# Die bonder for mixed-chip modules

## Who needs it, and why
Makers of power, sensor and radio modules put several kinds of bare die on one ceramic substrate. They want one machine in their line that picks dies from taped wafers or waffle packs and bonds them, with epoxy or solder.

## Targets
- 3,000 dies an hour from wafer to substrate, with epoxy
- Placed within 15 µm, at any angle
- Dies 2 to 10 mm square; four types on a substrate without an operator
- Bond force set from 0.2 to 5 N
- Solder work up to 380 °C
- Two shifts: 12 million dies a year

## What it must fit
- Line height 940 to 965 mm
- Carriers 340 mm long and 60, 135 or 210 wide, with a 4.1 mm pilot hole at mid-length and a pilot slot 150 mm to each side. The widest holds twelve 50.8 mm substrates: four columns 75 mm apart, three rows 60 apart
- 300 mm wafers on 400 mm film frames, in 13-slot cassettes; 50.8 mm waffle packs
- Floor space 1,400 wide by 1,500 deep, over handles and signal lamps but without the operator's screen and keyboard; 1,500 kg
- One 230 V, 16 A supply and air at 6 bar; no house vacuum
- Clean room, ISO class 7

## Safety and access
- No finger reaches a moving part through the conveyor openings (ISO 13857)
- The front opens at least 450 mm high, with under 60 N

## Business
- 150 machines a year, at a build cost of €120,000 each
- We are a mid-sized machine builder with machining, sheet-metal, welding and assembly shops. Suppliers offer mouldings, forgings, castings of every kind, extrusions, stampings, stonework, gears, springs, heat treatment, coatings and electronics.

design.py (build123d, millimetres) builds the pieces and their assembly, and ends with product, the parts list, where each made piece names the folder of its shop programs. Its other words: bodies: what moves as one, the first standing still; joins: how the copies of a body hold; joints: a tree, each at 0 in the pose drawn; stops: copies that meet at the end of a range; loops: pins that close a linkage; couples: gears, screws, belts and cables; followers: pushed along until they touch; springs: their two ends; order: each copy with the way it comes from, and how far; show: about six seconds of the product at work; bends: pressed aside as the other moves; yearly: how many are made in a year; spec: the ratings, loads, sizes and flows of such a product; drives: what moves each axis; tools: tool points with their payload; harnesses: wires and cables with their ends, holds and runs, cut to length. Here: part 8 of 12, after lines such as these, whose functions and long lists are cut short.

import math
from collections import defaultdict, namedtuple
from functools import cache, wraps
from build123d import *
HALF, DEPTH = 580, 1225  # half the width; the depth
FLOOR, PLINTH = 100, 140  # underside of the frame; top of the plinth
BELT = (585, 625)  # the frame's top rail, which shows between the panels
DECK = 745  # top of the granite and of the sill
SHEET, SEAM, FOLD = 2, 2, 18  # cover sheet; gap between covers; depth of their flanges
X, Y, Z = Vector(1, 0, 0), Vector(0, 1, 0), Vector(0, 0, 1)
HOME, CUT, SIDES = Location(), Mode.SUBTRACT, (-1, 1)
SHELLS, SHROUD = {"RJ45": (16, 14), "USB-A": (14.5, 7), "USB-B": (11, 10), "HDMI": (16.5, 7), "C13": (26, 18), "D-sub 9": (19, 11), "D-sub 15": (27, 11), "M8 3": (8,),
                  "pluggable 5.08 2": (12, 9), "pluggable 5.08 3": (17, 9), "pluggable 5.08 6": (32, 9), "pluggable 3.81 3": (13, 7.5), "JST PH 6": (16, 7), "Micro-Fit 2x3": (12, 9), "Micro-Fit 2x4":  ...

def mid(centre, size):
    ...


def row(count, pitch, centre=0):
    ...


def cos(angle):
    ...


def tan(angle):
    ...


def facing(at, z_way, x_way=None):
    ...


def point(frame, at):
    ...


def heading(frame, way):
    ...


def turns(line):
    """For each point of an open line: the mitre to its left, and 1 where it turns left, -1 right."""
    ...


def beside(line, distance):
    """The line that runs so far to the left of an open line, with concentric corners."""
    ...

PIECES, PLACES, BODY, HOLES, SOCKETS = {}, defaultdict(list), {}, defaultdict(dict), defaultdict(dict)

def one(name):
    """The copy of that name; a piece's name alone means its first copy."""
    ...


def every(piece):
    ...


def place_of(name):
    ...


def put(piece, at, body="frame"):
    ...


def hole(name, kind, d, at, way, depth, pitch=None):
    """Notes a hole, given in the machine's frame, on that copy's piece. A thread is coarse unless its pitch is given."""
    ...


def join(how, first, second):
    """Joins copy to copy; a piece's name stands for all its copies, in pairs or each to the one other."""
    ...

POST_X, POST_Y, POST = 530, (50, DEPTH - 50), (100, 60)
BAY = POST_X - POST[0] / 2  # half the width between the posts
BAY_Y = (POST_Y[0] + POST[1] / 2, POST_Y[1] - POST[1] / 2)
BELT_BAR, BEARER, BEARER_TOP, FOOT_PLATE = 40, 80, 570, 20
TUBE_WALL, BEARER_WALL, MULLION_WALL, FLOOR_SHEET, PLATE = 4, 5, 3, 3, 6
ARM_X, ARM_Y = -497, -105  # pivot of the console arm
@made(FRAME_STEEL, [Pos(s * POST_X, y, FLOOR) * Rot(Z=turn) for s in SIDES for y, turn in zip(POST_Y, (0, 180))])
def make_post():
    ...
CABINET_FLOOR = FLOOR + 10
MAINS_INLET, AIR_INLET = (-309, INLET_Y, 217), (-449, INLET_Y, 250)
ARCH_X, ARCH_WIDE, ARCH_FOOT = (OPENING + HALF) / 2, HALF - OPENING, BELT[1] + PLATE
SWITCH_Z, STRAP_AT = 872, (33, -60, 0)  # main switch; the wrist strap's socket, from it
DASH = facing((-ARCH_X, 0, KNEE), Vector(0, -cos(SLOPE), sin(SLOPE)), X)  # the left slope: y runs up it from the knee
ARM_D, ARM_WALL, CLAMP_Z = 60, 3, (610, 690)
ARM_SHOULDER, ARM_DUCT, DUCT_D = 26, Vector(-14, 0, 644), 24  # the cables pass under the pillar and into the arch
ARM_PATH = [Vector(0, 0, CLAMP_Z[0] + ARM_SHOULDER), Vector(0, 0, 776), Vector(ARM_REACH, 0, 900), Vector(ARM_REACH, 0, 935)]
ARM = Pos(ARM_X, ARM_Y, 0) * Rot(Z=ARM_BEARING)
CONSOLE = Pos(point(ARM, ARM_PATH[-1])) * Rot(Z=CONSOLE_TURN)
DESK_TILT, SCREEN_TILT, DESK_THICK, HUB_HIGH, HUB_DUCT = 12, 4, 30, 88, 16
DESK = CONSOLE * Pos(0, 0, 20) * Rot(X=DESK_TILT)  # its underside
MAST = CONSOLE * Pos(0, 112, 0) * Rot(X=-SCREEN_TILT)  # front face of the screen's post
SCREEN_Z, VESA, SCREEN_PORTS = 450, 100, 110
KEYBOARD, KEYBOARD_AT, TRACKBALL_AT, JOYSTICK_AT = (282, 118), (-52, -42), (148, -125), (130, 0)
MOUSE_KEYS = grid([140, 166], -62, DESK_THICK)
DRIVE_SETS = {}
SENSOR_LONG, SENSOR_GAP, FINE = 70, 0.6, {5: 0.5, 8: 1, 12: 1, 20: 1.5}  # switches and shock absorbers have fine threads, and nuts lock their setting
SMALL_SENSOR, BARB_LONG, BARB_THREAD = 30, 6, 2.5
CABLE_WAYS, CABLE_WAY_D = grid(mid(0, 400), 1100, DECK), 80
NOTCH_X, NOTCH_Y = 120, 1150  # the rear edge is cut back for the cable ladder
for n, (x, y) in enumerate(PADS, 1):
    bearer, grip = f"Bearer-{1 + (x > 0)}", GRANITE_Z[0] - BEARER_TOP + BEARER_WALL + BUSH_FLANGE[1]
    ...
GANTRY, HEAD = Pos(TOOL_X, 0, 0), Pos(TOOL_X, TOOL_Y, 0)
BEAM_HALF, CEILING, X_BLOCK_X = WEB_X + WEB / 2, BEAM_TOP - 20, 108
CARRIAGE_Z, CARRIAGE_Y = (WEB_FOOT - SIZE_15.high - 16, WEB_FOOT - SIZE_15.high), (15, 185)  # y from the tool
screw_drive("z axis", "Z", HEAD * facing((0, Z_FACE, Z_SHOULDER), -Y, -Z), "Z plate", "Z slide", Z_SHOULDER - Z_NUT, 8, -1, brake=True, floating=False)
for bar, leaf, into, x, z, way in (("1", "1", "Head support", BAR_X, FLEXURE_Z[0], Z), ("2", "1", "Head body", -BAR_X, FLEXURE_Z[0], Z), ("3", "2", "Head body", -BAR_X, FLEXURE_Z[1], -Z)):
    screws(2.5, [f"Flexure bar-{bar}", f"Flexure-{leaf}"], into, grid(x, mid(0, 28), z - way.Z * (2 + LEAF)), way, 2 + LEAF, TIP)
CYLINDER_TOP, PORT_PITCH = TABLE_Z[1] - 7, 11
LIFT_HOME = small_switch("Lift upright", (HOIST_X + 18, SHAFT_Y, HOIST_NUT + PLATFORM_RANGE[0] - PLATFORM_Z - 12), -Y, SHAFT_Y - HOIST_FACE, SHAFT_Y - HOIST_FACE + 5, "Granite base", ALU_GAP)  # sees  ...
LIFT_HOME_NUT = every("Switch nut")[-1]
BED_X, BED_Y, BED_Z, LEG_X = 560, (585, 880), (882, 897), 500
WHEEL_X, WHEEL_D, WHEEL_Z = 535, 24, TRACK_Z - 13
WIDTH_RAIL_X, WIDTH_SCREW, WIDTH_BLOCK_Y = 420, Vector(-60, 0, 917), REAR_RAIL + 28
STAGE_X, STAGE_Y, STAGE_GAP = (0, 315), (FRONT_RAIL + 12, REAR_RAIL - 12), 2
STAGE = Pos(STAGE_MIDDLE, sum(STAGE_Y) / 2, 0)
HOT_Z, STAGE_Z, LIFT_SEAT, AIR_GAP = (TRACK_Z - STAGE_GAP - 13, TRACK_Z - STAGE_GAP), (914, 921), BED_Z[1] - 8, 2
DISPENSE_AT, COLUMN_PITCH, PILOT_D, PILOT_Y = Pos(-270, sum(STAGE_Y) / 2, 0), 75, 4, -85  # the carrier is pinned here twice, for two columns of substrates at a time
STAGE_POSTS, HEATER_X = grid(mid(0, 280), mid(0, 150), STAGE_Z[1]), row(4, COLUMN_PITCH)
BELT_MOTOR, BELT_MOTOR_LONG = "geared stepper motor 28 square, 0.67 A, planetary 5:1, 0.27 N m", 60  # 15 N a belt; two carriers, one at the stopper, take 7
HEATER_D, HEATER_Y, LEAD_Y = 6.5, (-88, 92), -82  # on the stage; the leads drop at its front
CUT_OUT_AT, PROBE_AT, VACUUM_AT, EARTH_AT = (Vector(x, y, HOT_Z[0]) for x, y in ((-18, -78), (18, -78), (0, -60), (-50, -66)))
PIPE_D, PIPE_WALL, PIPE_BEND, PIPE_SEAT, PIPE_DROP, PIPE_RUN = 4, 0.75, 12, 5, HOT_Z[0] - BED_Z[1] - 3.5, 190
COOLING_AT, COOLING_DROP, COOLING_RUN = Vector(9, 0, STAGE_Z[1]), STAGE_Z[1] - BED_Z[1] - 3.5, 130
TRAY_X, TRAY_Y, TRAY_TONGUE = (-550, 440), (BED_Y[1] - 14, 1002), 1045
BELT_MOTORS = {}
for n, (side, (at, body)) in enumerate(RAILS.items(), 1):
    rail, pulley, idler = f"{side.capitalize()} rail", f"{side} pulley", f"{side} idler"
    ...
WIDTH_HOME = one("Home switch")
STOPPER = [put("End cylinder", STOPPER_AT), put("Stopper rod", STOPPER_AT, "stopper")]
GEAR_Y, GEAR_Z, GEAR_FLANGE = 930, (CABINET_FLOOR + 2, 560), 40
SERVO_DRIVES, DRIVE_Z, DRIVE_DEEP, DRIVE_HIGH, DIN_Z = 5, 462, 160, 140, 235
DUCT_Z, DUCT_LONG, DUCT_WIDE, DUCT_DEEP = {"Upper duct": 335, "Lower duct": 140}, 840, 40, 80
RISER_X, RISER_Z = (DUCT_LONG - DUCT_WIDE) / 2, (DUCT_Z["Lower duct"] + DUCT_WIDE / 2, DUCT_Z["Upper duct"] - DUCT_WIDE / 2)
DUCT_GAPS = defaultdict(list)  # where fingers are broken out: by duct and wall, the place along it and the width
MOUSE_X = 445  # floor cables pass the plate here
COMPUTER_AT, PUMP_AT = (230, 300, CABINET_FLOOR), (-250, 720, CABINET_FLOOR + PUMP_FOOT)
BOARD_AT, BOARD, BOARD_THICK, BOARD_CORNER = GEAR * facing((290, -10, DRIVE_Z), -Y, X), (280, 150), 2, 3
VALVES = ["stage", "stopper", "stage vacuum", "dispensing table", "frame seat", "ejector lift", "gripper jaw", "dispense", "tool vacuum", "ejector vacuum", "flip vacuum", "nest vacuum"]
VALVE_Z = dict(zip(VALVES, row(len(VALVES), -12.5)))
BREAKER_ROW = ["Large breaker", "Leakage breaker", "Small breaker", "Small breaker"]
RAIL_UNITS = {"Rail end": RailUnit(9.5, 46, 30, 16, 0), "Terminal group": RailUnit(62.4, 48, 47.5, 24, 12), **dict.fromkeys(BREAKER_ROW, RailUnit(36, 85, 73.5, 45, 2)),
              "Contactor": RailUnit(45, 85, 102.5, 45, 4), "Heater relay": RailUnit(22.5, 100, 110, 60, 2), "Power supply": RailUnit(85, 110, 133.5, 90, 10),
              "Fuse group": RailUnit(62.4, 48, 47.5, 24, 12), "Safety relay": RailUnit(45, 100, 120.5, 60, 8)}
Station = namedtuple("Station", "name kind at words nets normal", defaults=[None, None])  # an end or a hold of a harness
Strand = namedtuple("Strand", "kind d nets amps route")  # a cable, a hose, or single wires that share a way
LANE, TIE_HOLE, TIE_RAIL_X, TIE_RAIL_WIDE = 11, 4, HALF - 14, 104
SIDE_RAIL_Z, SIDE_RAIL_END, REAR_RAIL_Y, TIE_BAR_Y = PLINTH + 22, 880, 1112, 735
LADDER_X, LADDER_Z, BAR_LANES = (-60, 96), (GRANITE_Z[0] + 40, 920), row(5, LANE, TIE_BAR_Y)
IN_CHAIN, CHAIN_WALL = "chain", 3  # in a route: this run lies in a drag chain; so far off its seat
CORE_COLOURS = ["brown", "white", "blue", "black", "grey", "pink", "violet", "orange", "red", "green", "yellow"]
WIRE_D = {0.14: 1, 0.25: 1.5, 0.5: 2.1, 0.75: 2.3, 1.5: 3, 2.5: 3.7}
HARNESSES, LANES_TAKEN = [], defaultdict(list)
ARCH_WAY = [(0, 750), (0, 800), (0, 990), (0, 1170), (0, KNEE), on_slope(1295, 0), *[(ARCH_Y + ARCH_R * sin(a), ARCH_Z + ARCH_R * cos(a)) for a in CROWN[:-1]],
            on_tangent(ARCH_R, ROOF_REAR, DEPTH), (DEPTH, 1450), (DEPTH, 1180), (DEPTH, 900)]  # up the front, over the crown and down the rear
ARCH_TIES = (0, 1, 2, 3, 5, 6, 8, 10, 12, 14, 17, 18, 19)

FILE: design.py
def earth_stud(on, at, out):
    name = put("Earth stud", facing(at, out), BODY[one(on)])
    join("weld", name, one(on))
    return name


def socket(name, label, by, at, out, across=None, pitch=None, hose=4):
    """An end on a unit, in the unit's own frame; a plug or a hose gets its shell there."""
    name, frame, size = one(name), place_of(name), (hose + 3,) if by == "fitting" and hose else SHELLS.get(by)
    at = Vector(at) + out * SHROUD * bool(size)
    if size:
        SOCKETS[name.rpartition("-")[0]][tuple(at)] = (facing(at, out, across), size)
    return Station(f"{name} {label}".lower().strip(), "ends", point(frame, at), {"on": name, "by": by, "at": point(frame, at), "out": heading(frame, out),
                   **({"row": heading(frame, across)} if across else {}), **({"pitch": pitch} if pitch else {}), **({"keyed": "label"} if by in SHELLS else {})})


def ring(stud, out):
    at = point(place_of(stud), Z * 3)
    return Station(stud.lower(), "ends", at, {"on": stud, "by": "ring M5", "at": at, "out": out, "row": heading(place_of(stud), Z)})


def clamps(name, face, first, count, tier=0):
    """So many ways of a rail unit, from the first named, on its "top", "bottom", "upper" or "lower" shoulder."""
    unit, side = RAIL_UNITS[one(name).rpartition("-")[0]], 1 if face in ("top", "upper") else -1
    pitch = unit.wide / unit.ways
    x = (first + count / 2) * pitch - unit.wide / 2
    at, out = ((x, -14 - 25 * tier, side * unit.high / 2), Z * side) if face in ("top", "bottom") else ((x, 10 - 0.75 * unit.deep, side * (unit.high / 2 - 6)), -Y)
    return socket(name, f"{face} {10 * tier + first + 1}", "ferrule", at, out, X, pitch)


def early(station, step):
    """Plugged or closed at that step, while a hand still reaches it."""
    return station._replace(words={**station.words, "after": step if step.startswith("@") else one(step)})


def tie(name, at, normal, along, thick=SHEET, span=LANE, lift=0):
    """A tie on a face of that copy, through two holes unless the copy is a mount or a bar; lift is the room under the bundle."""
    at, across = Vector(at), normal.cross(along).normalized()
    for side in SIDES if thick else ():
        hole(name, "clear", TIE_HOLE, at + across * side * span / 2, -normal, thick)
    return Station(f"tie {at.X:.0f} {at.Y:.0f} {at.Z:.0f}", "holds", at + normal * lift, {"tie": one(name), "along": along}, normal=normal)


def stuck_mount(on, at, normal, along, lift=0):
    """A tie mount on a face that can't be drilled through, and its tie."""
    name = put("Tie mount", facing(at, normal, along), BODY[one(on)])
    join("glue", name, one(on))
    return name, tie(name, Vector(at) + normal * 5, normal, along, thick=0, lift=lift)


def fork(name, at, along):
    return Station(name, "holds", Vector(at), {"along": along})


def cable(kind, d, nets, amps, *route):
    """amps: of every core but the earth, or of each in turn."""
    nets = nets.split() if isinstance(nets, str) else nets
    return Strand(kind, d, nets, amps if isinstance(amps, list) or not nets else [amps * (net != "PE") for net in nets], route)


def wires(section, nets, amps, *route, grade=""):
    return cable(f"{section} mm2 {grade}".strip(), WIRE_D[section], nets, amps, *route)


def hose(d, *route, grade="PU"):
    return Strand(f"{grade} hose {d}x{ {3: 2, 4: 2.5, 8: 5.5}[d] }", d, [], 0, route)


def colour(net, k):
    mains = {"L": "brown", "N": "blue"}.get(net[0]) if net[1:].isdigit() else None
    return mains or {"PE": "green-yellow", "+24V": "red", "GND": "blue"}.get(net, CORE_COLOURS[k % len(CORE_COLOURS)])


def free_length(points, radius):
    """Along the points, with rounded corners."""
    legs = [b - a for a, b in zip(points, points[1:])]
    length = sum(leg.length for leg in legs)
    for a, b in zip(legs, legs[1:]):
        turn = max(a.get_angle(b), 0.01)
        reach = min(radius * tan(turn / 2), a.length / 2, b.length / 2)
        length -= reach * (2 - math.radians(turn) / tan(turn / 2))
    return math.ceil(1.005 * length + 1)


def duct_round(points):
    """The duct in which most of a way lies, if there is one."""
    legs = list(zip(points, points[1:]))
    for name, z in DUCT_Z.items():
        inside = sum(abs(min(max(a.X, -RISER_X), RISER_X) - min(max(b.X, -RISER_X), RISER_X)) for a, b in legs
                     if all(abs(p.Z - z) < DUCT_WIDE / 2 and 0 < p.Y - GEAR_Y < DUCT_DEEP for p in (a, b)))
        if inside > 0.55 * sum((b - a).length for a, b in legs):
            return one(name)


PLUG_LONG = {"RJ45": 22, "USB": 24, "HDMI": 30, "C13": 44, "D-sub": 34, "M8": 30, "pluggable": 10, "ring": 11, "ferrule": 5, "JST": 2, "Micro-Fit": 8}


def bundle(sizes):
    return math.hypot(*sizes) * (1.2 if len(sizes) > 1 else 1)


def harness(name, after, *strands, cover="spiral"):
    """Strands that pass the same two stations share that run. Thin ones are dressed by hand; the others get the length of their way."""
    entry, runs = {"name": name, "after": after, "ends": {}, "holds": {}, "runs": [], "wires": [], "cables": []}, {}
    for kind, d, nets, amps, route in strands:
        stops, single = [k for k, item in enumerate(route) if isinstance(item, Station)], "mm2" in kind
        for i, k in zip(stops, stops[1:]):
            run = runs.setdefault((route[i].name, route[k].name), (route[i], route[i + 1:k], route[k], [], []))
            run[3].extend([d] * (len(nets) if single else 1))
            run[4].append(single or d <= 6 and not any(word in kind for word in ("hose", "flex", "robot", "silicone")))
        plugs = [route[k] for k in stops if route[k].kind == "ends"]
        for a, b in zip(plugs, plugs[1:]):
            cores = [[net, *(str(([n for n, v in enumerate(end.nets) if v == net][nets[:k].count(net)] if end.nets else k) + 1) for end in (a, b)), colour(net, k), amps[k]]
                     for k, net in enumerate(nets)]
            if single:
                entry["wires"] += [[net, f"{a.name}.{i}", f"{b.name}.{k}", f"{kind} {shade}", load] for net, i, k, shade, load in cores]
            else:
                entry["cables"].append({"kind": kind, "d": d, "from": a.name, "to": b.name, **({"cores": cores} if cores else {"amps": amps} if amps else {})})
    for a, way, b, sizes, soft in runs.values():
        across, tips, points = bundle(sizes), [], [Vector(p) for p in way if p is not IN_CHAIN]
        for station in (a, b):
            held = max(bundle(run[3]) for pair, run in runs.items() if station.name in pair)
            at = station.at + station.normal * (held / 2 + 0.3) if station.normal else station.at
            words = entry[station.kind].setdefault(station.name, station.words if station.kind == "ends" else {**station.words, "at": at})
            tips.append(words.get("at", at) + words.get("out", Z) * next((v for key, v in PLUG_LONG.items() if words.get("by", "").startswith(key)), 0))
        bodies = {BODY.get(s.words.get("on") or s.words.get("tie")) for s in (a, b)} - {None}
        duct = duct_round([tips[0], *points, tips[1]])
        dressed = duct or all(soft) and len(bodies) < 2
        chord = tips[1] - tips[0]
        straight = not points and all(abs(s.words.get("along", s.words.get("out", Z)).dot(chord.normalized())) > cos(8) for s in (a, b))
        length = 0 if dressed else round(chord.length, 1) if straight else free_length([tips[0], *points, tips[1]], min(5 * across, 70))
        if len(points) < len(way):
            entry["runs"].append({"via": [a.name, length, b.name], "chain": True})
        else:
            entry["runs"].append({"via": [a.name, length, *points, b.name], **({"dressed": True} if dressed else {}), **({"in": duct} if duct else {}), **({"cover": cover} if len(soft) > 1 else {})})
    HARNESSES.append(entry)


def ducted(*stops):
    """The way from each stop to the next through the ducts, in a lane that is still free. A stop is an end, or the x at which a cable passes the plate."""
    route = [stops[0]] * isinstance(stops[0], Station)
    for pair in zip(stops, stops[1:]):
        spots = [s.at if isinstance(s, Station) else Vector(s, GEAR_Y + DUCT_DEEP, CABINET_FLOOR) for s in pair]
        ducts = [min(DUCT_Z, key=lambda name: abs(DUCT_Z[name] - p.Z)) for p in spots]
        riser = ducts[0] != ducts[1] and math.copysign(RISER_X, sum(p.X for s, p in zip(pair, spots) if isinstance(s, Station)))
        spans = [(duct, *sorted((p.X, riser or other.X))) for duct, p, other in zip(ducts, spots, spots[::-1])]
        wanted = max(DUCT_DEEP if isinstance(s, Station) and s.nets else p.Y - GEAR_Y for s, p in zip(pair, spots))
        out, lift = min(((out, lift) for out in row(6, 10, 41) for lift in row(3, 10)), key=lambda lane: (
            sum(duct == d and low < b + 8 and a < high + 8 for duct, low, high in spans for d, a, b in LANES_TAKEN[lane]), abs(lane[0] - wanted), abs(lane[1])))
        LANES_TAKEN[out, lift] += spans
        halves, y = [], GEAR_Y + out
        for stop_at, p, duct in zip(pair, spots, ducts):
            inward = math.copysign(1, DIN_Z - DUCT_Z[duct])
            z, wall = DUCT_Z[duct] - inward * lift, math.copysign(1, p.Z - DUCT_Z[duct])
            if not isinstance(stop_at, Station):
                lead = [(p.X, GEAR_Y - 10, z if abs(p.X) < BAY else SIDE_RAIL_Z + 4)]
            else:
                lead = [(p.X, GEAR_Y + 64, p.Z)] if stop_at.nets else [(p.X, p.Y, p.Z - wall * 22)] * (abs(p.Z - z) > 45 and abs(p.Y - y) > 6)
                DUCT_GAPS[duct, wall].append((-p.X, 24))
            z = z if abs(p.X) < BAY else max(z, PLINTH + 10)
            corner = [(p.X, y, z)] * (not riser or abs(p.X - riser) > DUCT_WIDE)
            halves.append(lead + corner + [(riser + math.copysign(1, riser) * lift, y, z)] * bool(riser))
            DUCT_GAPS[duct, inward] += [(-riser, DUCT_WIDE)] * bool(riser)
        route += halves[0] + halves[1][::-1] + [pair[1]] * isinstance(pair[1], Station)
    return route


def on_floor(x, y, along):
    return tie("Cabinet floor", (x, y, CABINET_FLOOR), Z, along, FLOOR_SHEET)


def on_bed(x, y=845):
    held = tie("Conveyor bed", (x, y, BED_Z[1]), Z, Y, BED_Z[1] - BED_Z[0])
    return held if y > STAGE_Y[1] else early(held, "Width block")


def on_tray(x, y, along, span=LANE):
    return tie("Conveyor tray", (x, y, BED_Z[1] + SHEET), Z, along, span=span)


def on_mount(n):
    return tie(f"Tie mount-{n}", point(place_of(f"Tie mount-{n}"), Z * 5), -Y, X, thick=0)


def over_gear(x, span=LANE):
    return early(tie("Gear plate", (x, GEAR_Y - GEAR_FLANGE / 2 - 2, GEAR_Z[1]), Z, Y, span=span), "Vacuum pump")


def along_arch(side, lane, first, last):
    """A lane of an arch's tie rail, from one of its stations down to another."""
    line = [Vector(side * TIE_RAIL_X, *p) for p in beside(ARCH_WAY, -14 - LANE * lane)]
    mitres = [Vector(0, m.X, m.Y).normalized() for m, _ in turns(ARCH_WAY)]
    return [tie(f"Arch tie rail-{1 + (side > 0)}", line[k], X * -side, mitres[k].cross(X)) if k in ARCH_TIES else line[k] - X * side * (4 if side < 0 else 7) for k in range(first, last - 1, -1)]


def side_lane(lane):
    return 13 - HALF + LANE * lane


def down_post(lane, mouth, ties=(190, 500, 820)):
    """From the open top of the front left post, out of its window and back along the side rail."""
    x, z = 8 * (lane - 4) - POST_X, SIDE_RAIL_Z + 6
    return [(*mouth, BELT[0] - 25), (x, POST_Y[0] - 6, 300), (x, POST_Y[0] - 6, z), (x, BAY_Y[0] + 30, z), *[tie("Side tie rail", (side_lane(lane), y, SIDE_RAIL_Z), Z, Y) for y in ties]]


def from_arch(lane, first, end):
    """Down the left arch, through the post and the ducts to an end on the electrical plate."""
    mouth = (-535 + 7 * (lane % 3), 47 + 9 * (lane // 3)) if lane < 7 else (-494, 58)
    return [*along_arch(-1, lane, first, min(first, 1)), (*mouth, 690 if lane < 7 else 640), *down_post(lane, mouth), *ducted(side_lane(lane), end)]


def by_floor(x, end, ties=(820,)):
    """Back along the floor, under the electrical plate and through the ducts."""
    return [*[on_floor(x, y, Y) for y in ties], *ducted(x, end)]


def up_gear(x):
    """Back along the floor, up the bare side of the electrical plate and out from under its flange."""
    y = GEAR_Y - SHEET
    return [on_floor(x, 800, Y), (x, y - 45, CABINET_FLOOR + 8), (x, y - 10, CABINET_FLOOR + 42), *[tie("Gear plate", (x, y, z), -Y, Z) for z in (195, 366)], (x, y - 8, 425), (x, y - 85, 495)]


def behind_gear(x):
    return [*up_gear(x), (x, GEAR_Y - SHEET - 85, GEAR_Z[1] + 4), over_gear(x)]


def to_drive(x, end, y):
    return [*behind_gear(x), tie("Rear tie rail", (x, REAR_RAIL_Y + 22, GEAR_Z[1]), Z, Y), (x, y, GEAR_Z[1] + 4), (end.at.X, y, end.at.Z), end]


# ================================================================ interface board's sockets
STEPPERS = ["FRONT", "REAR", "WIDTH", "NEEDLE", "FLIP", "GRIP"]
SENSORS = ["INFEED", "OUTFEED", "WIDTH_HOME", "TURRET_HOME", "NEEDLE_HOME", "FLIP_HOME", "GRIP_HOME"]
AIR_SENSORS = ["EJECTOR_DOWN", "STAGE_DOWN", "TABLE_DOWN", "AIR_ON", "DIE_HELD"]
WORK_SENSORS = ["FRAME_GAP", "FRAME_SEATED", "FRAME_SLOT", "NEEDLE_TIP"]
SMALL_SERVOS, ENCODER_AMPS = ["THETA", "FORCE", "INDEX"], 0.03
POWER_SOCKETS = {"supply": 4, "safety": 6}  # ways of the two Mini-Fit Jr sockets: each lead that brings 24 V to the board fits its own socket only
BOARD_SOCKETS = {  # place on the board, and the net of each pin; all but those two and the computer's are Micro-Fit 3.0
    "supply": (-115, -64, "+24V +24V GND GND"),
    "safety": (-93, -64, "+24VM SAFE RESET_A RESET_B"),
    "heater relay": (-71, -64, "+24VF HEAT"),
    "halt": (-49, -64, "+24VF HALT +24VF HALT_LAMP"),
    "start": (-27, -64, "+24VF START +24VF START_LAMP"),
    "reset": (20, -64, "RESET_A RESET_B +24VF RESET_LAMP"),
    "valves": (50, -64, " ".join(f"VALVE{k + 1}" for k in range(len(VALVES))) + " +24VF +24VF"),
    "tower": (82, -64, "+24VF GREEN AMBER RED SOUNDER"),
    "work lamp": (104, -64, "+24VF WORK_LAMP"),
    **{name: (x, 64, f"{name}_A1 {name}_A2 {name}_B1 {name}_B2") for name, x in zip(STEPPERS, row(6, 42))},
    **{name: (x, -44, f"+24VF GND {name}") for name, x in zip(SENSORS, row(7, 20, -62))},
    **{name: (x, 24, f"+24VF GND {name}") for name, x in zip(AIR_SENSORS, row(5, 13, -66))},
    **{name: (x, 2, f"+24VF GND {name}") for name, x in zip(WORK_SENSORS, row(4, 13, -72.5))},
    **{name: (124, y, f"{name}_M1 {name}_M2 +5V GND {name}_A {name}_B" + " THETA_Z" * (name == "THETA")) for name, y in zip(SMALL_SERVOS, row(3, -20, -2))},
    **{f"{name.lower()} light": (x, y, f"+24VF {name}_LIGHT") for name, x, y in (("HEAD", 124, -38), ("WAFER", 124, -51), ("DOME", 120, -64))},
    "force reader": (-124, -22, "CELL_E GND CELL_P CELL_N"),
    "thermocouple": (-124, -4, "TC_P TC_N"),
    "computer": (-124, 18, "VBUS USB_DM USB_DP GND")}


def board(name):
    x, y, nets = BOARD_SOCKETS[name]
    return Station(f"board {name.lower()}", "ends", point(BOARD_AT, (x, y, BOARD_THICK + 18)), {"board": one("Interface board"), "ref": f"J{list(BOARD_SOCKETS).index(name) + 1}", "keyed": "label"}, nets.split())


def to_board(name, section, d, amps, *route, grade=""):
    """A cable with one core for each pin of a socket of the board."""
    nets = board(name).nets
    return cable(f"{len(nets)}x{section} {grade}".strip() + " cable", d, nets, [amps] * 2 + [ENCODER_AMPS] * (len(nets) - 2) if name in SMALL_SERVOS else amps, *route)


# ================================================================ harnesses
INLET, OUTLETS, SERVICES, LOW_VOLTS = every("Terminal group") + every("Fuse group")  # the outlets and services are four sets of live, neutral and earth each
MAINS_AMPS, HEATER_AMPS = 15, 6.1
BREAKERS, CONTACTORS, AMPLIFIERS, RELAY = [name for kind in dict.fromkeys(BREAKER_ROW) for name in every(kind)], every("Contactor"), every("Servo drive"), "Safety relay"
FRAME_STUD, SILL_STUD = earth_stud("Cross tube-2", (245, 1160, PLINTH), Z), earth_stud("Cross tube-1", (-400, 55, PLINTH), Z)
GEAR_STUD, DOOR_STUD = earth_stud("Gear plate", (355, GEAR_Y, 290), Y), earth_stud("Door", (-450, SHEET, 330), Y)
ARCH_STUD, REAR_STUD = earth_stud("Left band", (-505, SHEET, 740), Y), earth_stud("Rear panel", (-130, DEPTH - SHEET, 300), -Y)
# Covers that carry nothing electric are earthed by toothed washers under their screws; these are not drawn
STAGE_STUD = earth_stud("Stage plate", point(STAGE, (-130, -58, STAGE_Z[0])), -Z)
DRIVE_SOCKETS = {"bus": ("RJ45", 38), "encoder": ("D-sub 9", 10), "motor": ("pluggable 5.08 6", -20), "home": ("pluggable 3.81 3", -48)}
AXIS_SOCKETS = {(name, axis, use): socket(name, f"{use} {axis + 1}", by, (x, -DRIVE_DEEP, z), -Y, X)
                for name in AMPLIFIERS for axis, x in enumerate(mid(0, -37)) for use, (by, z) in DRIVE_SOCKETS.items()}
for (_, _, use), end in AXIS_SOCKETS.items():  # motor, encoder and switch cables get their plugs once they are threaded
    end.words["fitted_in_place"] = use != "bus"


def drive_clamps(label, x, y):
    return [socket(name, label, "ferrule", (x, y, -DRIVE_HIGH / 2), -Z, X, 5) for name in AMPLIFIERS]


def computer(label, by, x, z=40):
    return socket("Computer", label, by, (x, 200, z), Y, X)


def valve(name, port=0):
    return socket("Valve terminal", f"{name} {port + 1}", "fitting", (-45, -7 - 10 * port, VALVE_Z[name]), -X)


def motor_socket(name, use, at, out, across):
    return early(socket(name, use, "Micro-Fit 2x3" if use == "motor" else "Micro-Fit 2x4", at, out, across), name)


def servo_socket(axis, use):
    return motor_socket(DRIVE_SETS[axis]["case"], use, (-7 if use == "motor" else 7, -20, -64), -Y, Z)


def switch_lead(name):
    return socket(name, "", "lead", (0, 0, SMALL_SENSOR if name.startswith("Small") else SENSOR_LONG), Z)


def cylinder_port(name, k=None):
    """One of two inlets, or the only one."""
    return socket(name, "port" if k is None else f"port {k + 1}", "fitting", (0 if k is None else mid(0, PORT_PITCH)[k], 12.5, -23), Y)


# ---------------------------------------------------------------- on the electrical plate
for title, section, nets, amps, stops in (
        ("Breaker feed", 2.5, "L2 N2", MAINS_AMPS, [clamps(INLET, "top", 6, 2), *[clamps(name, "top", 0, 2) for name in BREAKERS]]),
        ("Drive breaker", 1.5, "L3 N3", 6, [clamps(BREAKERS[0], "bottom", 0, 2), clamps(CONTACTORS[0], "bottom", 0, 2)]),
        ("Heater breaker", 1.5, "L4 N4", HEATER_AMPS, [clamps(BREAKERS[1], "bottom", 0, 2), clamps(CONTACTORS[0], "bottom", 2, 2)]),
        ("Contactor link", 1.5, "L31 N31 L41 N41", HEATER_AMPS, [clamps(name, "top", 0, 4) for name in CONTACTORS]),
        ("Drive contactor", 1.5, "L32 N32", 6, [clamps(CONTACTORS[1], "bottom", 0, 2), clamps(OUTLETS, "bottom", 0, 2)]),
        ("Drive mains", 1.5, "L32 N32 PE", 6, [clamps(OUTLETS, "top", 0, 3), *drive_clamps("mains", -20, -26)]),
        ("Heater contactor", 1.5, "L42 N42", HEATER_AMPS, [clamps(CONTACTORS[1], "bottom", 2, 2), clamps("Heater relay", "bottom", 0, 2)]),
        ("Heater relay", 1.5, "L43 N43", HEATER_AMPS, [clamps("Heater relay", "top", 0, 2), clamps(SERVICES, "top", 9, 2)]),
        ("Control breaker", 1.5, "L5 N5", 3, [clamps(BREAKERS[2], "bottom", 0, 2), clamps(OUTLETS, "bottom", 3, 2)]),
        ("Service breaker", 1.5, "L6 N6", 1, [clamps(BREAKERS[3], "bottom", 0, 2), clamps(SERVICES, "bottom", 0, 2)]),
        ("Supply mains", 1.5, "L5 N5 PE", 2.3, [clamps(OUTLETS, "top", 6, 3), clamps("Power supply", "top", 0, 3)]),
        ("Supply output", 2.5, "+24V GND", 12, [clamps("Power supply", "top", 6, 2), clamps(LOW_VOLTS, "top", 2, 2)]),
        ("Board supply", 0.75, board("supply").nets, 3, [clamps(LOW_VOLTS, "top", 5, 4), board("supply")]),
        ("Drive logic", 0.75, "+24V GND", 3, [clamps(LOW_VOLTS, "top", 0, 2), *drive_clamps("logic", 22, -36)]),
        ("Safety supply", 0.75, "+24V +24VS GND", [4, 1, 1], [clamps(LOW_VOLTS, "top", 9, 3), clamps(RELAY, "top", 5, 3)]),
        ("Safe torque off", 0.5, "STO1 STO2 QUICK_STOP", 0.2, [clamps(RELAY, "top", 3, 3, 2), *drive_clamps("torque off", 8, -56)]),
        ("Safety link", 0.75, board("safety").nets, 4, [clamps(RELAY, "top", 0, 4), board("safety")]),
        *[(f"Contactor {k + 1} coil and mirror", 0.5, f"COIL{k + 1} GND MIRROR{k + 1} MIRROR{k + 2}", 0.3, [clamps(RELAY, "top", 4 * k, 4, 1), clamps(name, "top", 0, 4, 1)])
          for k, name in enumerate(CONTACTORS)],
        ("Heater control", 0.5, board("heater relay").nets, 0.02, [board("heater relay"), clamps("Heater relay", "top", 0, 2, 1)])):
    harness(title, "@electrical plate", wires(section, nets, amps, *ducted(*stops)))
for a, b in zip(AMPLIFIERS, AMPLIFIERS[1:]):
    plugs = AXIS_SOCKETS[a, 1, "bus"], AXIS_SOCKETS[b, 0, "bus"]
    harness(f"Field bus to {b.lower()}", "@electrical plate", cable("Cat6", 5, [], 0, plugs[0], *[p.at + Y * 65 for p in plugs], plugs[1]))

# ---------------------------------------------------------------- mains and earth
GLAND = place_of("Mains gland").position + Y * 12
harness("Mains lead", "@electrical plate", cable("3x2.5 cable", 11, "L1 N1 PE", MAINS_AMPS, Station("wall", "ends", GLAND + Y * 90, {"by": "open", "at": GLAND + Y * 90, "out": -Y}),
                                                 Station("gland", "holds", GLAND, {"by": one("Mains gland"), "along": Y}), clamps(INLET, "lower", 0, 3)))
harness("Main switch", "@left arch", cable("5x2.5 cable", 10.5, "L1 N1 PE L2 N2", MAINS_AMPS, socket("Main switch case", "", "ferrule", (0, 0, -58), -Z, X, 8),
                                           (-ARCH_X, 135, SWITCH_Z), (-550, 92, 795), *from_arch(7, 0, clamps(INLET, "bottom", 3, 5))))
end = clamps(INLET, "lower", 11, 1)
harness("Frame earth", "@electrical plate", wires(2.5, "PE", 0, end, end.at + Y * 85, (245, 1080, PLINTH + 4), ring(FRAME_STUD, -Y)))
end = clamps(INLET, "top", 2, 1)
harness("Plate earth", "@electrical plate", wires(2.5, "PE", 0, end, end.at + Z * 28, (325, GEAR_Y + 5, 290), ring(GEAR_STUD, -X)))
harness("Door earth", "@door", wires(2.5, "PE", 0, ring(SILL_STUD, -X), (-450, 55, 148), (-455, 50, 200), (-350, 45, 235), (-450, 10, 280), ring(DOOR_STUD, -Z), grade="flex"))
start, strap = socket("Main switch case", "earth", "ferrule", (-10, -23, -45), -Y, X, 8), socket("Earthing point", "", "lead", (0, 0, -14), -Z)
harness("Arch earth", "@left arch", wires(2.5, "PE", 0, start, start.at - Z * 35, (-505, 8, 782), ring(ARCH_STUD, Z)),
        wires(0.75, "PE", 0, strap, strap.at + Y * 18, (-502, 10, 775), ring(ARCH_STUD, Z)))
start = clamps(SERVICES, "upper", 8, 1)
harness("Rear panel earth", "Latch tongue-1", wires(2.5, "PE", 0, start, start.at + Y * 60, (-120, 1090, 180), (-220, 1130, 175), (-200, 1195, 200), (-130, 1215, 245), ring(REAR_STUD, -Z), grade="flex"))
harness("Computer mains", "Vacuum pump-1", cable("3x0.75 cable", 5.7, "L5 N5 PE", 1.4, computer("mains", "C13", 130), (360, 590, 150), (MOUSE_X - LANE, 720, 114),
                                                 *by_floor(MOUSE_X - LANE, clamps(OUTLETS, "bottom", 6, 3))))
harness("Pump mains", "Vacuum pump-1", cable("3x0.75 cable", 5.7, "L6 N6 PE", 0.7, socket("Vacuum pump", "", "lead", (-100, 0, 50), -X), (LANE - MOUSE_X, 720, 130),
                                             (LANE - MOUSE_X, 780, 114), *by_floor(LANE - MOUSE_X, clamps(SERVICES, "bottom", 3, 3))))
for n, (side, way) in enumerate(((1, [(-50, 1060, 253), (-70, 1130, 200), (-20, 1170, 260)]), (-1, [(-66, 1040, 253), (-110, 1150, 260), (-170, 1170, 430)]))):
    harness(f"Fan {n + 1} mains", "Latch tongue-1", cable("3x0.75 flex cable", 5.7, "L6 N6 PE", 0.12, clamps(SERVICES, "upper", 3 * n, 3), *way,
                                                         socket(f"Filter fan-{n + 1}", "", "pluggable 5.08 3", (side * 60, 60, 0), X * side, Z)))

# ---------------------------------------------------------------- left arch: tower, lamp, buttons and guards
harness("Signal tower", "@left arch", to_board("tower", 0.25, 5, 0.05, socket("Tower pole", "", "lead", (0, -15, 20), -Y), (-ARCH_X, 1200, 1520), (-552, 1196, 1585),
                                               *from_arch(0, 15, board("tower"))))
harness("Work lamp", "@rack", to_board("work lamp", 0.25, 4, 0.21, socket("Work lamp", "", "lead", (0, 25, -9), Y), (-230, 470, 1432), (-290, 512, 1490), on_mount(4),
                                       (-554, 512, 1490), (-554, 450, 1640), *from_arch(1, 8, board("work lamp"))))
for n, (title, nets, end) in enumerate((("Stop button", "STOP1 STOP2 STOP3 STOP4", clamps(RELAY, "bottom", 0, 4)),
                                        *[(f"{name.capitalize()} button", board(name).nets, board(name)) for name in ("halt", "start", "reset")])):
    contacts = socket(f"Contact block-{n + 1}", "", "ferrule", (0, 0, -44), -Z, X, 6)
    harness(title, "@left arch", cable("4x0.25 cable", 4.8, nets, 0.05, contacts, contacts.at + heading(DASH, -Z) * (70 - 8 * n), (-552, 36 + LANE * n, 1210), *from_arch(2 + n, 3, end)))
hole("Arch wall-1", "clear", 12, place_of("Guard switch-1").position, -X, SHEET)
harness("Hood switch", "@left arch", cable("4x0.25 cable", 4.8, "HOOD1 HOOD2 HOOD3 HOOD4", 0.05, socket("Guard switch-1", "", "lead", (0, 0, 0), -Z), (-554, 70, 915), (-555, 80, 850),
                                           *from_arch(6, 1, clamps(RELAY, "bottom", 4, 4))))
harness("Door switch", "Vacuum pump-1", cable("4x0.25 cable", 4.8, "DOOR1 DOOR2 DOOR3 DOOR4", 0.05, socket("Guard switch-2", "", "lead", (0, 13, 9), Y), (-94, 110, 200), (-110, 110, 113),
                                              *[on_floor(x, 110, X) for x in (-170, -380)], (-MOUSE_X, 110, 113), *by_floor(-MOUSE_X, clamps(RELAY, "bottom", 4, 4, 1), (300, 540, 820))))

# ---------------------------------------------------------------- computer, console and cassette lift
PLUG_Y, CABLE_Z = 585, CABINET_FLOOR + 3.5  # behind the computer's plugs; of a cable on the floor
harness("Field bus", "Vacuum pump-1", cable("Cat6", 5, [], 0, end := computer("bus", "RJ45", -20), (end.at.X, PLUG_Y, end.at.Z), (end.at.X, 655, CABLE_Z), on_floor(40, 655, X),
                                            (-89, 655, CABLE_Z), *to_drive(-89, AXIS_SOCKETS[AMPLIFIERS[0], 0, "bus"], 1185)))
harness("Board link", "Vacuum pump-1", cable("USB cable", 4.5, [], 0.1, end := computer("board", "USB-A", -50), (end.at.X, PLUG_Y, end.at.Z), (end.at.X, 644, CABLE_Z), on_floor(40, 644, X),
                                             (-60, 644, CABLE_Z + 9), (-133, 644, CABLE_Z + 9), *behind_gear(-133), (-133, 1030, GEAR_Z[1] + 4),
                                             board("computer").at + Y * 70, board("computer")))
for n, (use, kind, d, nets, amps, start) in enumerate((
        ("encoder", "6x0.14 screened cable", 5.5, "ENC_5V ENC_0V DATA_P DATA_N CLOCK_P CLOCK_N", 0.15, servo_socket("cassette lift", "encoder")),
        ("motor", "6x0.34 screened cable", 6, "U V W PE BRAKE_P BRAKE_N", 1.1, servo_socket("cassette lift", "motor")),
        ("home", "3x0.25 cable", 4, "+24V GND LIFT_HOME", 0.02, switch_lead(LIFT_HOME)))):
    x, y = LANE * n - 122, 587 - LANE * n
    harness(f"Lift {use}", LIFT_HOME_NUT, cable(kind, d, nets, amps, start, start.at + Y * (72, 60, 75)[n], (-290, y, CABLE_Z), on_floor(-210, y, X), (x, y, CABLE_Z),
                                                   *to_drive(x, AXIS_SOCKETS[AMPLIFIERS[0], 0, use], 1195 + 8 * n)))
SCREEN_SOCKETS = {label: socket("Screen case", label, by, (x, 18, SCREEN_PORTS), -Z, X if by == "C13" else Y)
                  for label, by, x in (("mains", "C13", -28), ("video", "HDMI", -6), ("hub", "USB-B", 8), ("panel", "USB-A", 21), ("keyboard", "USB-A", 33))}
IN_POST = {side: [early(tie("Screen post", point(MAST, (24 * side, 28, z)), heading(MAST, -Y), heading(MAST, Z)), "Screen post") for z in (300, 130)] for side in SIDES}
ARM_WAY = [fork("screen", point(MAST, (-20, 20, 350)), heading(MAST, Z)), *IN_POST[-1], point(CONSOLE, (0, 132, HUB_DUCT)), point(CONSOLE, (0, -3, HUB_DUCT)),
           point(ARM, ARM_PATH[2] - Z * 12), point(ARM, ARM_PATH[1]), (ARM_X - 4, ARM_Y - 5, CLAMP_Z[0] + 6), tie("Arm cover", (ARM_X + ARM_DUCT.X, ARM_Y + 45, CLAMP_Z[0]), Z, Y),
           *[(ARM_X + ARM_DUCT.X, y, z) for y, z in ((-42, CLAMP_Z[0] + 6), (-5, ARM_DUCT.Z - 3), (68, ARM_DUCT.Z))], *down_post(8, (ARM_X + ARM_DUCT.X, 68), (190, 480)),
           fork("cabinet", (side_lane(8), 520, SIDE_RAIL_Z + 6), Y)]
harness("Console", "@console", cable("3x0.75 flex robot cable", 5.7, "L5 N5 PE", 0.2, SCREEN_SOCKETS["mains"], *ARM_WAY, (side_lane(8), 600, SIDE_RAIL_Z + 6), (-MOUSE_X - 6, 680, 160),
                                     (-MOUSE_X - LANE, 760, CABLE_Z), *by_floor(-MOUSE_X - LANE, clamps(OUTLETS, "bottom", 9, 3))),
        *[cable(kind, 4.5, [], amps, SCREEN_SOCKETS[use], *ARM_WAY, (side_lane(8), y, SIDE_RAIL_Z + 8), (-430, y, 160), (-370, y, CABLE_Z + 6), on_floor(-300, y, X), (-110, y, CABLE_Z + 12), on_floor(40, y, X),
                (COMPUTER_AT[0] + x, y, CABLE_Z + 25), computer(use, by, x))
          for kind, use, by, amps, x, y in (("flex HDMI cable", "video", "HDMI", 0.05, -110, 611), ("flex USB cable", "hub", "USB-A", 0.5, -80, 622))])
harness("Panel socket", "@console", cable("USB cable", 4, [], 0.5, socket("Usb socket", "", "lead", (0, 14, 6.4), Z), point(MAST, (0, 12, 220)), point(MAST, (21, 12, 440)), SCREEN_SOCKETS["panel"]))
harness("Keyboard", "@console", cable("USB cable", 3.5, [], 0.3, socket("Keyboard", "", "lead", (84, -24, 0), -Z), point(DESK, (32, -66, 4)), point(DESK, (0, -66, 5)), point(DESK, (6, 8, 5)),
                                      point(CONSOLE, (4, 45, HUB_DUCT + 2)), point(CONSOLE, (6, 126, HUB_DUCT + 5)), point(MAST, (24, 24, 100)),
                                      *IN_POST[1][::-1], point(MAST, (33, 15, 470)), SCREEN_SOCKETS["keyboard"]))
for name, (x, y), side in (("Trackball", TRACKBALL_AT, -1), ("Joystick", JOYSTICK_AT, 1)):
    lane = -66 + side * 14
    harness(name, "Mouse key-1", wires(0.25, "VBUS DM DP GND", 0.05, socket(name, "", "lead", (0, -side * 25, 2.5), Y * -side), point(DESK, (x, lane, 5)), point(DESK, (70, lane, 4)),
                                       socket("Keyboard", name.lower(), "solder", (70 - KEYBOARD_AT[0], lane - side * 3 - KEYBOARD_AT[1], 0), -Z, X, 2.5)))
for n, (x, y, _) in enumerate(MOUSE_KEYS):
    harness(f"Mouse key {n + 1}", "Mouse key-1", wires(0.25, f"KEY{n + 1} GND", 0.01, socket(f"Mouse key-{n + 1}", "", "lead", (0, 0, -12), -Z), point(DESK, (x, y, 7 - 4 * n)),
                                                       point(DESK, (60 - 12 * n, y, 7 - 4 * n)), socket("Keyboard", f"key {n + 1}", "solder", (60 - 12 * n - KEYBOARD_AT[0], y - KEYBOARD_AT[1], 0), -Z, Y, 2.5)))

# ---------------------------------------------------------------- conveyor and stage
LEFT_WAY, RIGHT_WAY = (x for x, _, _ in CABLE_WAYS)
TRAY_Z, BED_CABLE = BED_Z[1] + SHEET + 3, BED_Z[1] + 2.8  # of a cable on the tray; on the bed


def through_granite(x, span=LANE, under=False):
    """From the rear tie rail up the left way to the tray's tongue."""
    top = tie("Conveyor tray", (x, TRAY_TONGUE - 20, BED_Z[1]), -Z, Y) if under else on_tray(x, TRAY_TONGUE - 20, Y, span)
    return [tie("Rear tie rail", (x, REAR_RAIL_Y, GEAR_Z[1] - 24), -Y, Z, span=span), (x, REAR_RAIL_Y - 7, top.at.Z + top.normal.Z * 6), top]


def from_board(name, x):
    start = board(name)
    return [start, start.at + Y * 45, (x, REAR_RAIL_Y - 55, 440), (x, REAR_RAIL_Y - 7, 440)]


def conveyor_cable(name, section, d, amps, lane, *route, grade=""):
    trunk = [fork("cabinet", (LEFT_WAY, REAR_RAIL_Y - 7, 500), Z), *through_granite(LEFT_WAY, 2 * LANE)]
    return to_board(name, section, d, amps, *from_board(name, LEFT_WAY), *trunk, (LEFT_WAY, lane - 12, TRAY_Z + 6), *route, grade=grade)


def under_stage(end):
    """From a tie behind the rear rail, under that rail and up to the stage."""
    return [on_bed(end.at.X), on_bed(end.at.X, 700), (end.at.X, end.at.Y, BED_CABLE), end]


PROBE, REAR_MOTOR = socket("Thermocouple", "", "lead", (0, 0, -9), -Z), socket(BELT_MOTORS["rear"][0], "", "lead", (0, 0, -BELT_MOTOR_LONG), -Z)
INFEED, OUTFEED, GAP_LEAD, SEAT_LEAD, SLOT_LEAD = (socket(name, "", "lead", (0, 6, 3), Y) for name in every("Carrier sensor"))
STAGE_DOWN, TABLE_DOWN = (socket(name, "switch", "lead", (30, -15, 11.5), X) for name in every("Stage cylinder")[1:])

harness("Conveyor", "@conveyor",
        conveyor_cable("REAR", 0.25, 4.8, 0.67, 990, on_tray(-110, 990, X), on_tray(110, 990, X), on_tray(330, 990, X), (420, 1030, 915), (WHEEL_X + 15, 1025, 930), (WHEEL_X, 925, WHEEL_Z), REAR_MOTOR, grade="robot"),
        conveyor_cable("WIDTH", 0.25, 4.8, 1.2, 968, (WIDTH_SCREW.X, 965, WIDTH_SCREW.Z), socket("Width motor case", "", "lead", (0, 0, -40), -Z)),
        conveyor_cable("WIDTH_HOME", 0.25, 4, 0.02, 940, switch_lead(WIDTH_HOME).at + Y * 36, switch_lead(WIDTH_HOME)),
        conveyor_cable("INFEED", 0.14, 3, 0.03, 957, on_tray(-300, 945, X), (INFEED.at.X, 945, TRAY_Z), (INFEED.at.X, 868, TRAY_Z), on_bed(INFEED.at.X), on_bed(INFEED.at.X, 700), INFEED),
        conveyor_cable("OUTFEED", 0.14, 3, 0.03, 979, on_tray(-110, 979, X), on_tray(110, 979, X), on_tray(330, 979, X), (OUTFEED.at.X, 979, TRAY_Z), (OUTFEED.at.X, 868, TRAY_Z),
                       on_bed(OUTFEED.at.X), on_bed(OUTFEED.at.X, 700), OUTFEED),
        conveyor_cable("thermocouple", 0.22, 3, 0, 968, on_tray(-110, 968, X), on_tray(110, 968, X), (PROBE.at.X, 968, TRAY_Z), (PROBE.at.X, 868, TRAY_Z), *under_stage(PROBE), grade="glass-insulated flex type K"),
        conveyor_cable("STAGE_DOWN", 0.14, 3, 0.02, 979, on_tray(-110, 979, X), on_tray(110, 979, X), (STAGE_DOWN.at.X, 979, TRAY_Z), (STAGE_DOWN.at.X, 868, TRAY_Z), on_bed(STAGE_DOWN.at.X, 825), STAGE_DOWN, grade="PTFE"),
        conveyor_cable("TABLE_DOWN", 0.14, 3, 0.02, 940, (TABLE_DOWN.at.X, 915, TRAY_Z), (TABLE_DOWN.at.X, 868, TRAY_Z), on_bed(TABLE_DOWN.at.X, 825), TABLE_DOWN, grade="PTFE"))
FRONT_MOTOR = socket(BELT_MOTORS["front"][0], "", "lead", (0, 14, -26), Y)
harness("Front belt motor", "@conveyor", to_board("FRONT", 0.25, 4.8, 0.67, *from_board("FRONT", LEFT_WAY - 2.5 * LANE), *through_granite(LEFT_WAY - 2.5 * LANE, under=True),
                                                  (LEFT_WAY - 2.5 * LANE, 975, 894), tie("Conveyor tray", (-450, 975, BED_Z[1]), -Z, X), (-WHEEL_X, 975, 894), (-WHEEL_X, 900, BED_Z[0] - 3),
                                                  *[tie("Conveyor bed", (-WHEEL_X, y, BED_Z[0]), -Z, Y, BED_Z[1] - BED_Z[0]) for y in (850, 635)], (-WHEEL_X, FRONT_MOTOR.at.Y, BED_Z[0] - 3), FRONT_MOTOR))
end, x = clamps(SERVICES, "lower", 9, 3), LEFT_WAY + 2.5 * LANE
harness("Heater mains", "@conveyor", cable("3x1 silicone cable", 6.5, "L43 N43 PE", HEATER_AMPS, end, (end.at.X, REAR_RAIL_Y - 30, end.at.Z), (x, REAR_RAIL_Y - 4, 440), *through_granite(x),
                                           (x, 985, TRAY_Z + 16), (x, 945, TRAY_Z + 6), on_tray(-120, 945, X), socket("Heater block", "", "ferrule", (-48, 0, 12), -X, Y, 6)))
STAGE_LEADS = [("Stage earth", "PE", 0, early(ring(STAGE_STUD, Y), "Stage post")), ("Thermal cut-out", "L43 L44", HEATER_AMPS, socket("Thermal cutout", "", "lead", (0, 0, -11), -Z)),
               *[(name.replace("-", " "), "L44 N43", round(HEATER_AMPS / len(HEATER_X), 1), socket(name, "", "lead", (0, HEATER_D / 2, LEAD_Y), Y)) for name in every("Stage heater")]]
PLATE_EARTH = early(ring("Earth bolt-2", -Y), "Stage spring")
TO_HOT_PLATE = [*[point(STAGE, (*q, STAGE_Z[0] - 4)) for q in ((-130, -32), (-104, -32), (-90, -88), (EARTH_AT.X - 10, -94))], point(STAGE, (EARTH_AT.X, -95, PLATE_EARTH.at.Z - 8)), PLATE_EARTH]
BLOCK_WAYS = row(7, 13)
harness("Conveyor earth", "@conveyor", wires(2.5, "PE", 0, socket("Heater block", "conveyor earth", "ferrule", (BLOCK_WAYS[0], -10, 12), -Y, X, 8), ring(one("Earth bolt"), Y)))
for x, (title, nets, amps, end) in zip(BLOCK_WAYS[1:], sorted(STAGE_LEADS, key=lambda lead: lead[3].at.X)):
    start = socket("Heater block", title.lower(), "pluggable 5.08 2" if amps else "ferrule", (x, -10, 12), -Y, X, None if amps else 8)
    way = under_stage(end) if amps else [on_bed(end.at.X), on_bed(end.at.X, 700), end, *TO_HOT_PLATE]
    harness(title, "@conveyor", wires(0.75, nets, amps, start, start.at - Y * (42 - x / 3), (end.at.X, start.at.Y - 44 + x / 3, start.at.Z), *way, grade="flex mica-glass nickel 500 C"))

# ---------------------------------------------------------------- air and vacuum
harness("Valve control", "Vacuum pump-1", to_board("valves", 0.14, 6, 0.05, socket("Valve terminal", "", "D-sub 15", (45, -12, -60), X, Z), (465, 510, 340), (MOUSE_X + LANE, 510, CABLE_Z),
                                                   *by_floor(MOUSE_X + LANE, board("valves"), (590, 820))))
harness("Dump valve", "Vacuum pump-1", cable("2x0.25 cable", 4, "DUMP GND", 0.1, end := socket("Air service unit", "valve", "M8 3", (24, -28, -20), -Z), (MOUSE_X, end.at.Y, CABLE_Z),
                                             *by_floor(MOUSE_X, clamps(RELAY, "bottom", 0, 2, 1))))
for title, name, lane, end, way in (("Pressure switch", "AIR_ON", -2, socket("Air service unit", "switch", "M8 3", (24, -50, 0), -Y), []),
                                    ("Vacuum switch", "DIE_HELD", -3, socket("Valve terminal", "switch", "M8 3", (45, -12, VALVE_Z["tool vacuum"]), X), [(465, 490, 430), (MOUSE_X - 3 * LANE, 540, 250)])):
    x = MOUSE_X + lane * LANE
    harness(title, "Vacuum pump-1", to_board(name, 0.25, 4, 0.02, end, *(way or [end.at - X * 50]), (x, 760, CABLE_Z + 40), (x, 780, CABLE_Z), on_floor(x, 820, Y), *ducted(MOUSE_X + (lane + 2.5) * LANE, board(name))))
harness("Air supply", "Vacuum pump-1", hose(8, socket("Air inlet", "", "fitting", (0, 0, -22), -Z, hose=0), socket("Air service unit", "in", "fitting", (-47, -28, 0), -X, hose=8)))
end = socket("Valve terminal", "air", "fitting", (-20, -12, -95), -Z, hose=8)
harness("Valve air", "Vacuum pump-1", hose(8, socket("Air service unit", "out", "fitting", (47, -28, 0), X, hose=8), (end.at.X - 6, end.at.Y, AIR_INLET[2]), end))
start, end = socket("Vacuum pump", "suction", "fitting", (72, -25, 193), Z, hose=8), socket("Valve terminal", "vacuum", "fitting", (10, -12, -95), -Z, hose=8)
harness("Valve vacuum", "Vacuum pump-1", hose(8, start, start.at + Z * 70, (-40, 695, 378), (-30, 695, 180), (15, 695, CABLE_Z + 14), on_floor(90, 695, X), on_floor(280, 695, X), (380, 695, CABLE_Z + 4), end.at - Z * 110, end))
HOSE_Z = BEARER_TOP - BEARER - 20
HOSE_WAY = [fork("valves", (468, 790, HOSE_Z), Y), tie("Air plate", (BAY - 3, 820, HOSE_Z), -X, Y, 3, 2 * LANE), (468, 865, HOSE_Z), (380, 850, 520), (RIGHT_WAY, 830, GEAR_Z[1] + 7),
            over_gear(RIGHT_WAY, 2 * LANE), (RIGHT_WAY, 1100, GEAR_Z[1] + 7), (RIGHT_WAY, 1100, TRAY_Z + 3), on_tray(RIGHT_WAY, TRAY_TONGUE - 20, Y, 2 * LANE), fork("tray", (RIGHT_WAY, 965, TRAY_Z + 10), Y)]
STAGE_PORTS = [*[(start, early(socket(name, "", "fitting", (30, 0, 12), X), step)) for start, name, step in zip(
                   (valve("stage"), valve("stage", 1), valve("dispensing table")), every("Stage cylinder"), ("Stage post", "Stage post", "Stage cylinder-3"))],
               (valve("stopper"), cylinder_port(STOPPER[0])),
               (socket("Valve terminal", "cooling air", "fitting", (-45, -12, -77), -X), socket("Cooling pipe", "", "fitting", (0, COOLING_RUN, -COOLING_DROP), Y, hose=0)),
               (valve("stage vacuum"), socket("Vacuum pipe", "", "fitting", (0, PIPE_RUN, -PIPE_DROP), Y, hose=0))]
ACROSS_TRAY = [(RIGHT_WAY, 925, TRAY_Z + 16), (150, 925, TRAY_Z + 30), (100, 968, TRAY_Z + 14), on_tray(20, 962, X), (-150, 960, TRAY_Z + 22), (DISPENSE_AT.position.X, 960, TRAY_Z + 22)]
harness("Stage hoses", "@conveyor", *[hose(4, start, start.at + Y * 35, (468, 760, HOSE_Z), *HOSE_WAY, *([(RIGHT_WAY, 920, TRAY_Z + 16)] if end.at.X > 0 else ACROSS_TRAY), (end.at.X, 895, TRAY_Z + 2),
                                           *[on_bed(end.at.X, y) for y in (845, 700) if y > end.at.Y + 20], end, grade="PTFE") for start, end in STAGE_PORTS])

# ---------------------------------------------------------------- from the cabinet to the working units
AXIS_CABLES = {"motor": ("motor", 0.34, 5.5, "U V W PE"), "braked motor": ("motor", 0.25, 6, "U V W PE BRAKE_P BRAKE_N"), "home": ("home", 0.14, 3, "24V 0V HOME"),
               "encoder": ("encoder", 0.14, 5, "5V 0V DATA_P DATA_N CLOCK_P CLOCK_N"), "scale": ("encoder", 0.08, 4, "5V 0V DATA_P DATA_N CLOCK_P CLOCK_N")}
LANE_Z, UNDER_BAR, RAIL_TOP_Y = GEAR_Z[1] + 5, GEAR_Z[1] - 9, REAR_RAIL_Y + 22  # of cables on the tie bar, the electrical plate and the rear rail; under the bar


def axis_cable(title, amplifier, axis, use, amps, *route):
    """From a socket of an amplifier to the fork under the ladder or the tie on the rear rail with which the route starts."""
    plug, section, d, nets = AXIS_CABLES[use]
    start, first = AXIS_SOCKETS[AMPLIFIERS[amplifier], axis, plug], route[0]
    y = 1184 + 7 * ((2 * amplifier + axis) % 4)
    nets = [net if net == "PE" else f"{title}_{use[0].upper()}{net}" for net in nets.split()]
    return cable(f"{len(nets)}x{section} {'screened ' * (use != 'home')}robot cable", d, nets, amps if plug == "motor" else 0.1,
                 start, (start.at.X, y, start.at.Z), (first.at.X, y, LANE_Z if first.normal else start.at.Z), *route)


def on_rear_rail(x):
    return early(tie("Rear tie rail", (x, RAIL_TOP_Y, GEAR_Z[1]), Z, Y), "Vacuum pump")


def over_bar(x):
    return early(tie("Cross tie bar", (x, TIE_BAR_Y, GEAR_Z[1]), Z, Y, 4), "Vacuum pump")


def under_bar(lane, *xs):
    return [tie("Cross tie bar", (x, BAR_LANES[lane], GEAR_Z[1] - 4), -Z, X, 4) for x in xs]


def over_board(name, x):
    """From a socket of the board up to the top of the electrical plate."""
    start = board(name)
    y = GEAR_Y + 70 + (GEAR_Z[1] - start.at.Z) / 5
    return [start, (start.at.X, y, start.at.Z), (x, y, LANE_Z), over_gear(x)]


def from_valve(name, lane, port=0):
    start, y = valve(name, port), BAR_LANES[lane]
    return [start, (start.at.X, y, start.at.Z), (start.at.X - 16, y, UNDER_BAR), *under_bar(lane, 400)]


def from_computer(camera, x):
    """From a port of the vision card along the floor and up the electrical plate."""
    start = computer(camera, "RJ45", x - COMPUTER_AT[0], 90)
    return [start, start.at + Y * 90, (x, 750, CABLE_Z), *up_gear(x)]


def camera_cable(camera, *route):
    return cable("Cat6 flex", 4.5, [], 0.1, *route, socket(camera, "", "RJ45", (0, 0, 142), Z, X))


def light_cable(name, *route):
    return to_board(f"{name} light", 0.14, 3.2, 0.21, *route, grade="robot")


def barb_end(name):
    return socket(name, "", "fitting", Z * BARB_LONG, Z, hose=0)


def up_ladder(x):
    return [fork("ladder", (x, NOTCH_Y + 28, 535), Z), *[tie("Cable ladder", (x, NOTCH_Y + SHEET, z), Y, Z, span=2 * LANE) for z in (DECK + 12, LADDER_Z[1] - 20)]]


def on_beam(*points):
    return [point(GANTRY, p) for p in points]


def on_head(*points):
    return [point(HEAD, p) for p in points]


def chain_run(first, second, loop):
    """Between two ties that point toward the chain's bend, whose centre lies so far along them."""
    way = first.words["along"]
    bend = [tied.at + way * (loop - tied.at.dot(way) + (first.at - second.at).cross(way).length / 2 - 8) for tied in (first, second)]
    inward = (bend[1] - bend[0]).normalized() * 8
    return [first, IN_CHAIN, bend[0] + inward, bend[1] - inward, second]


# ---------------------------------------------------------------- gantry and bond head
GANTRY_LANE, HEAD_CABLE_Z, BEAM_CABLE_Z = 70, CARRIAGE_Z[0] - 9, CEILING - 15
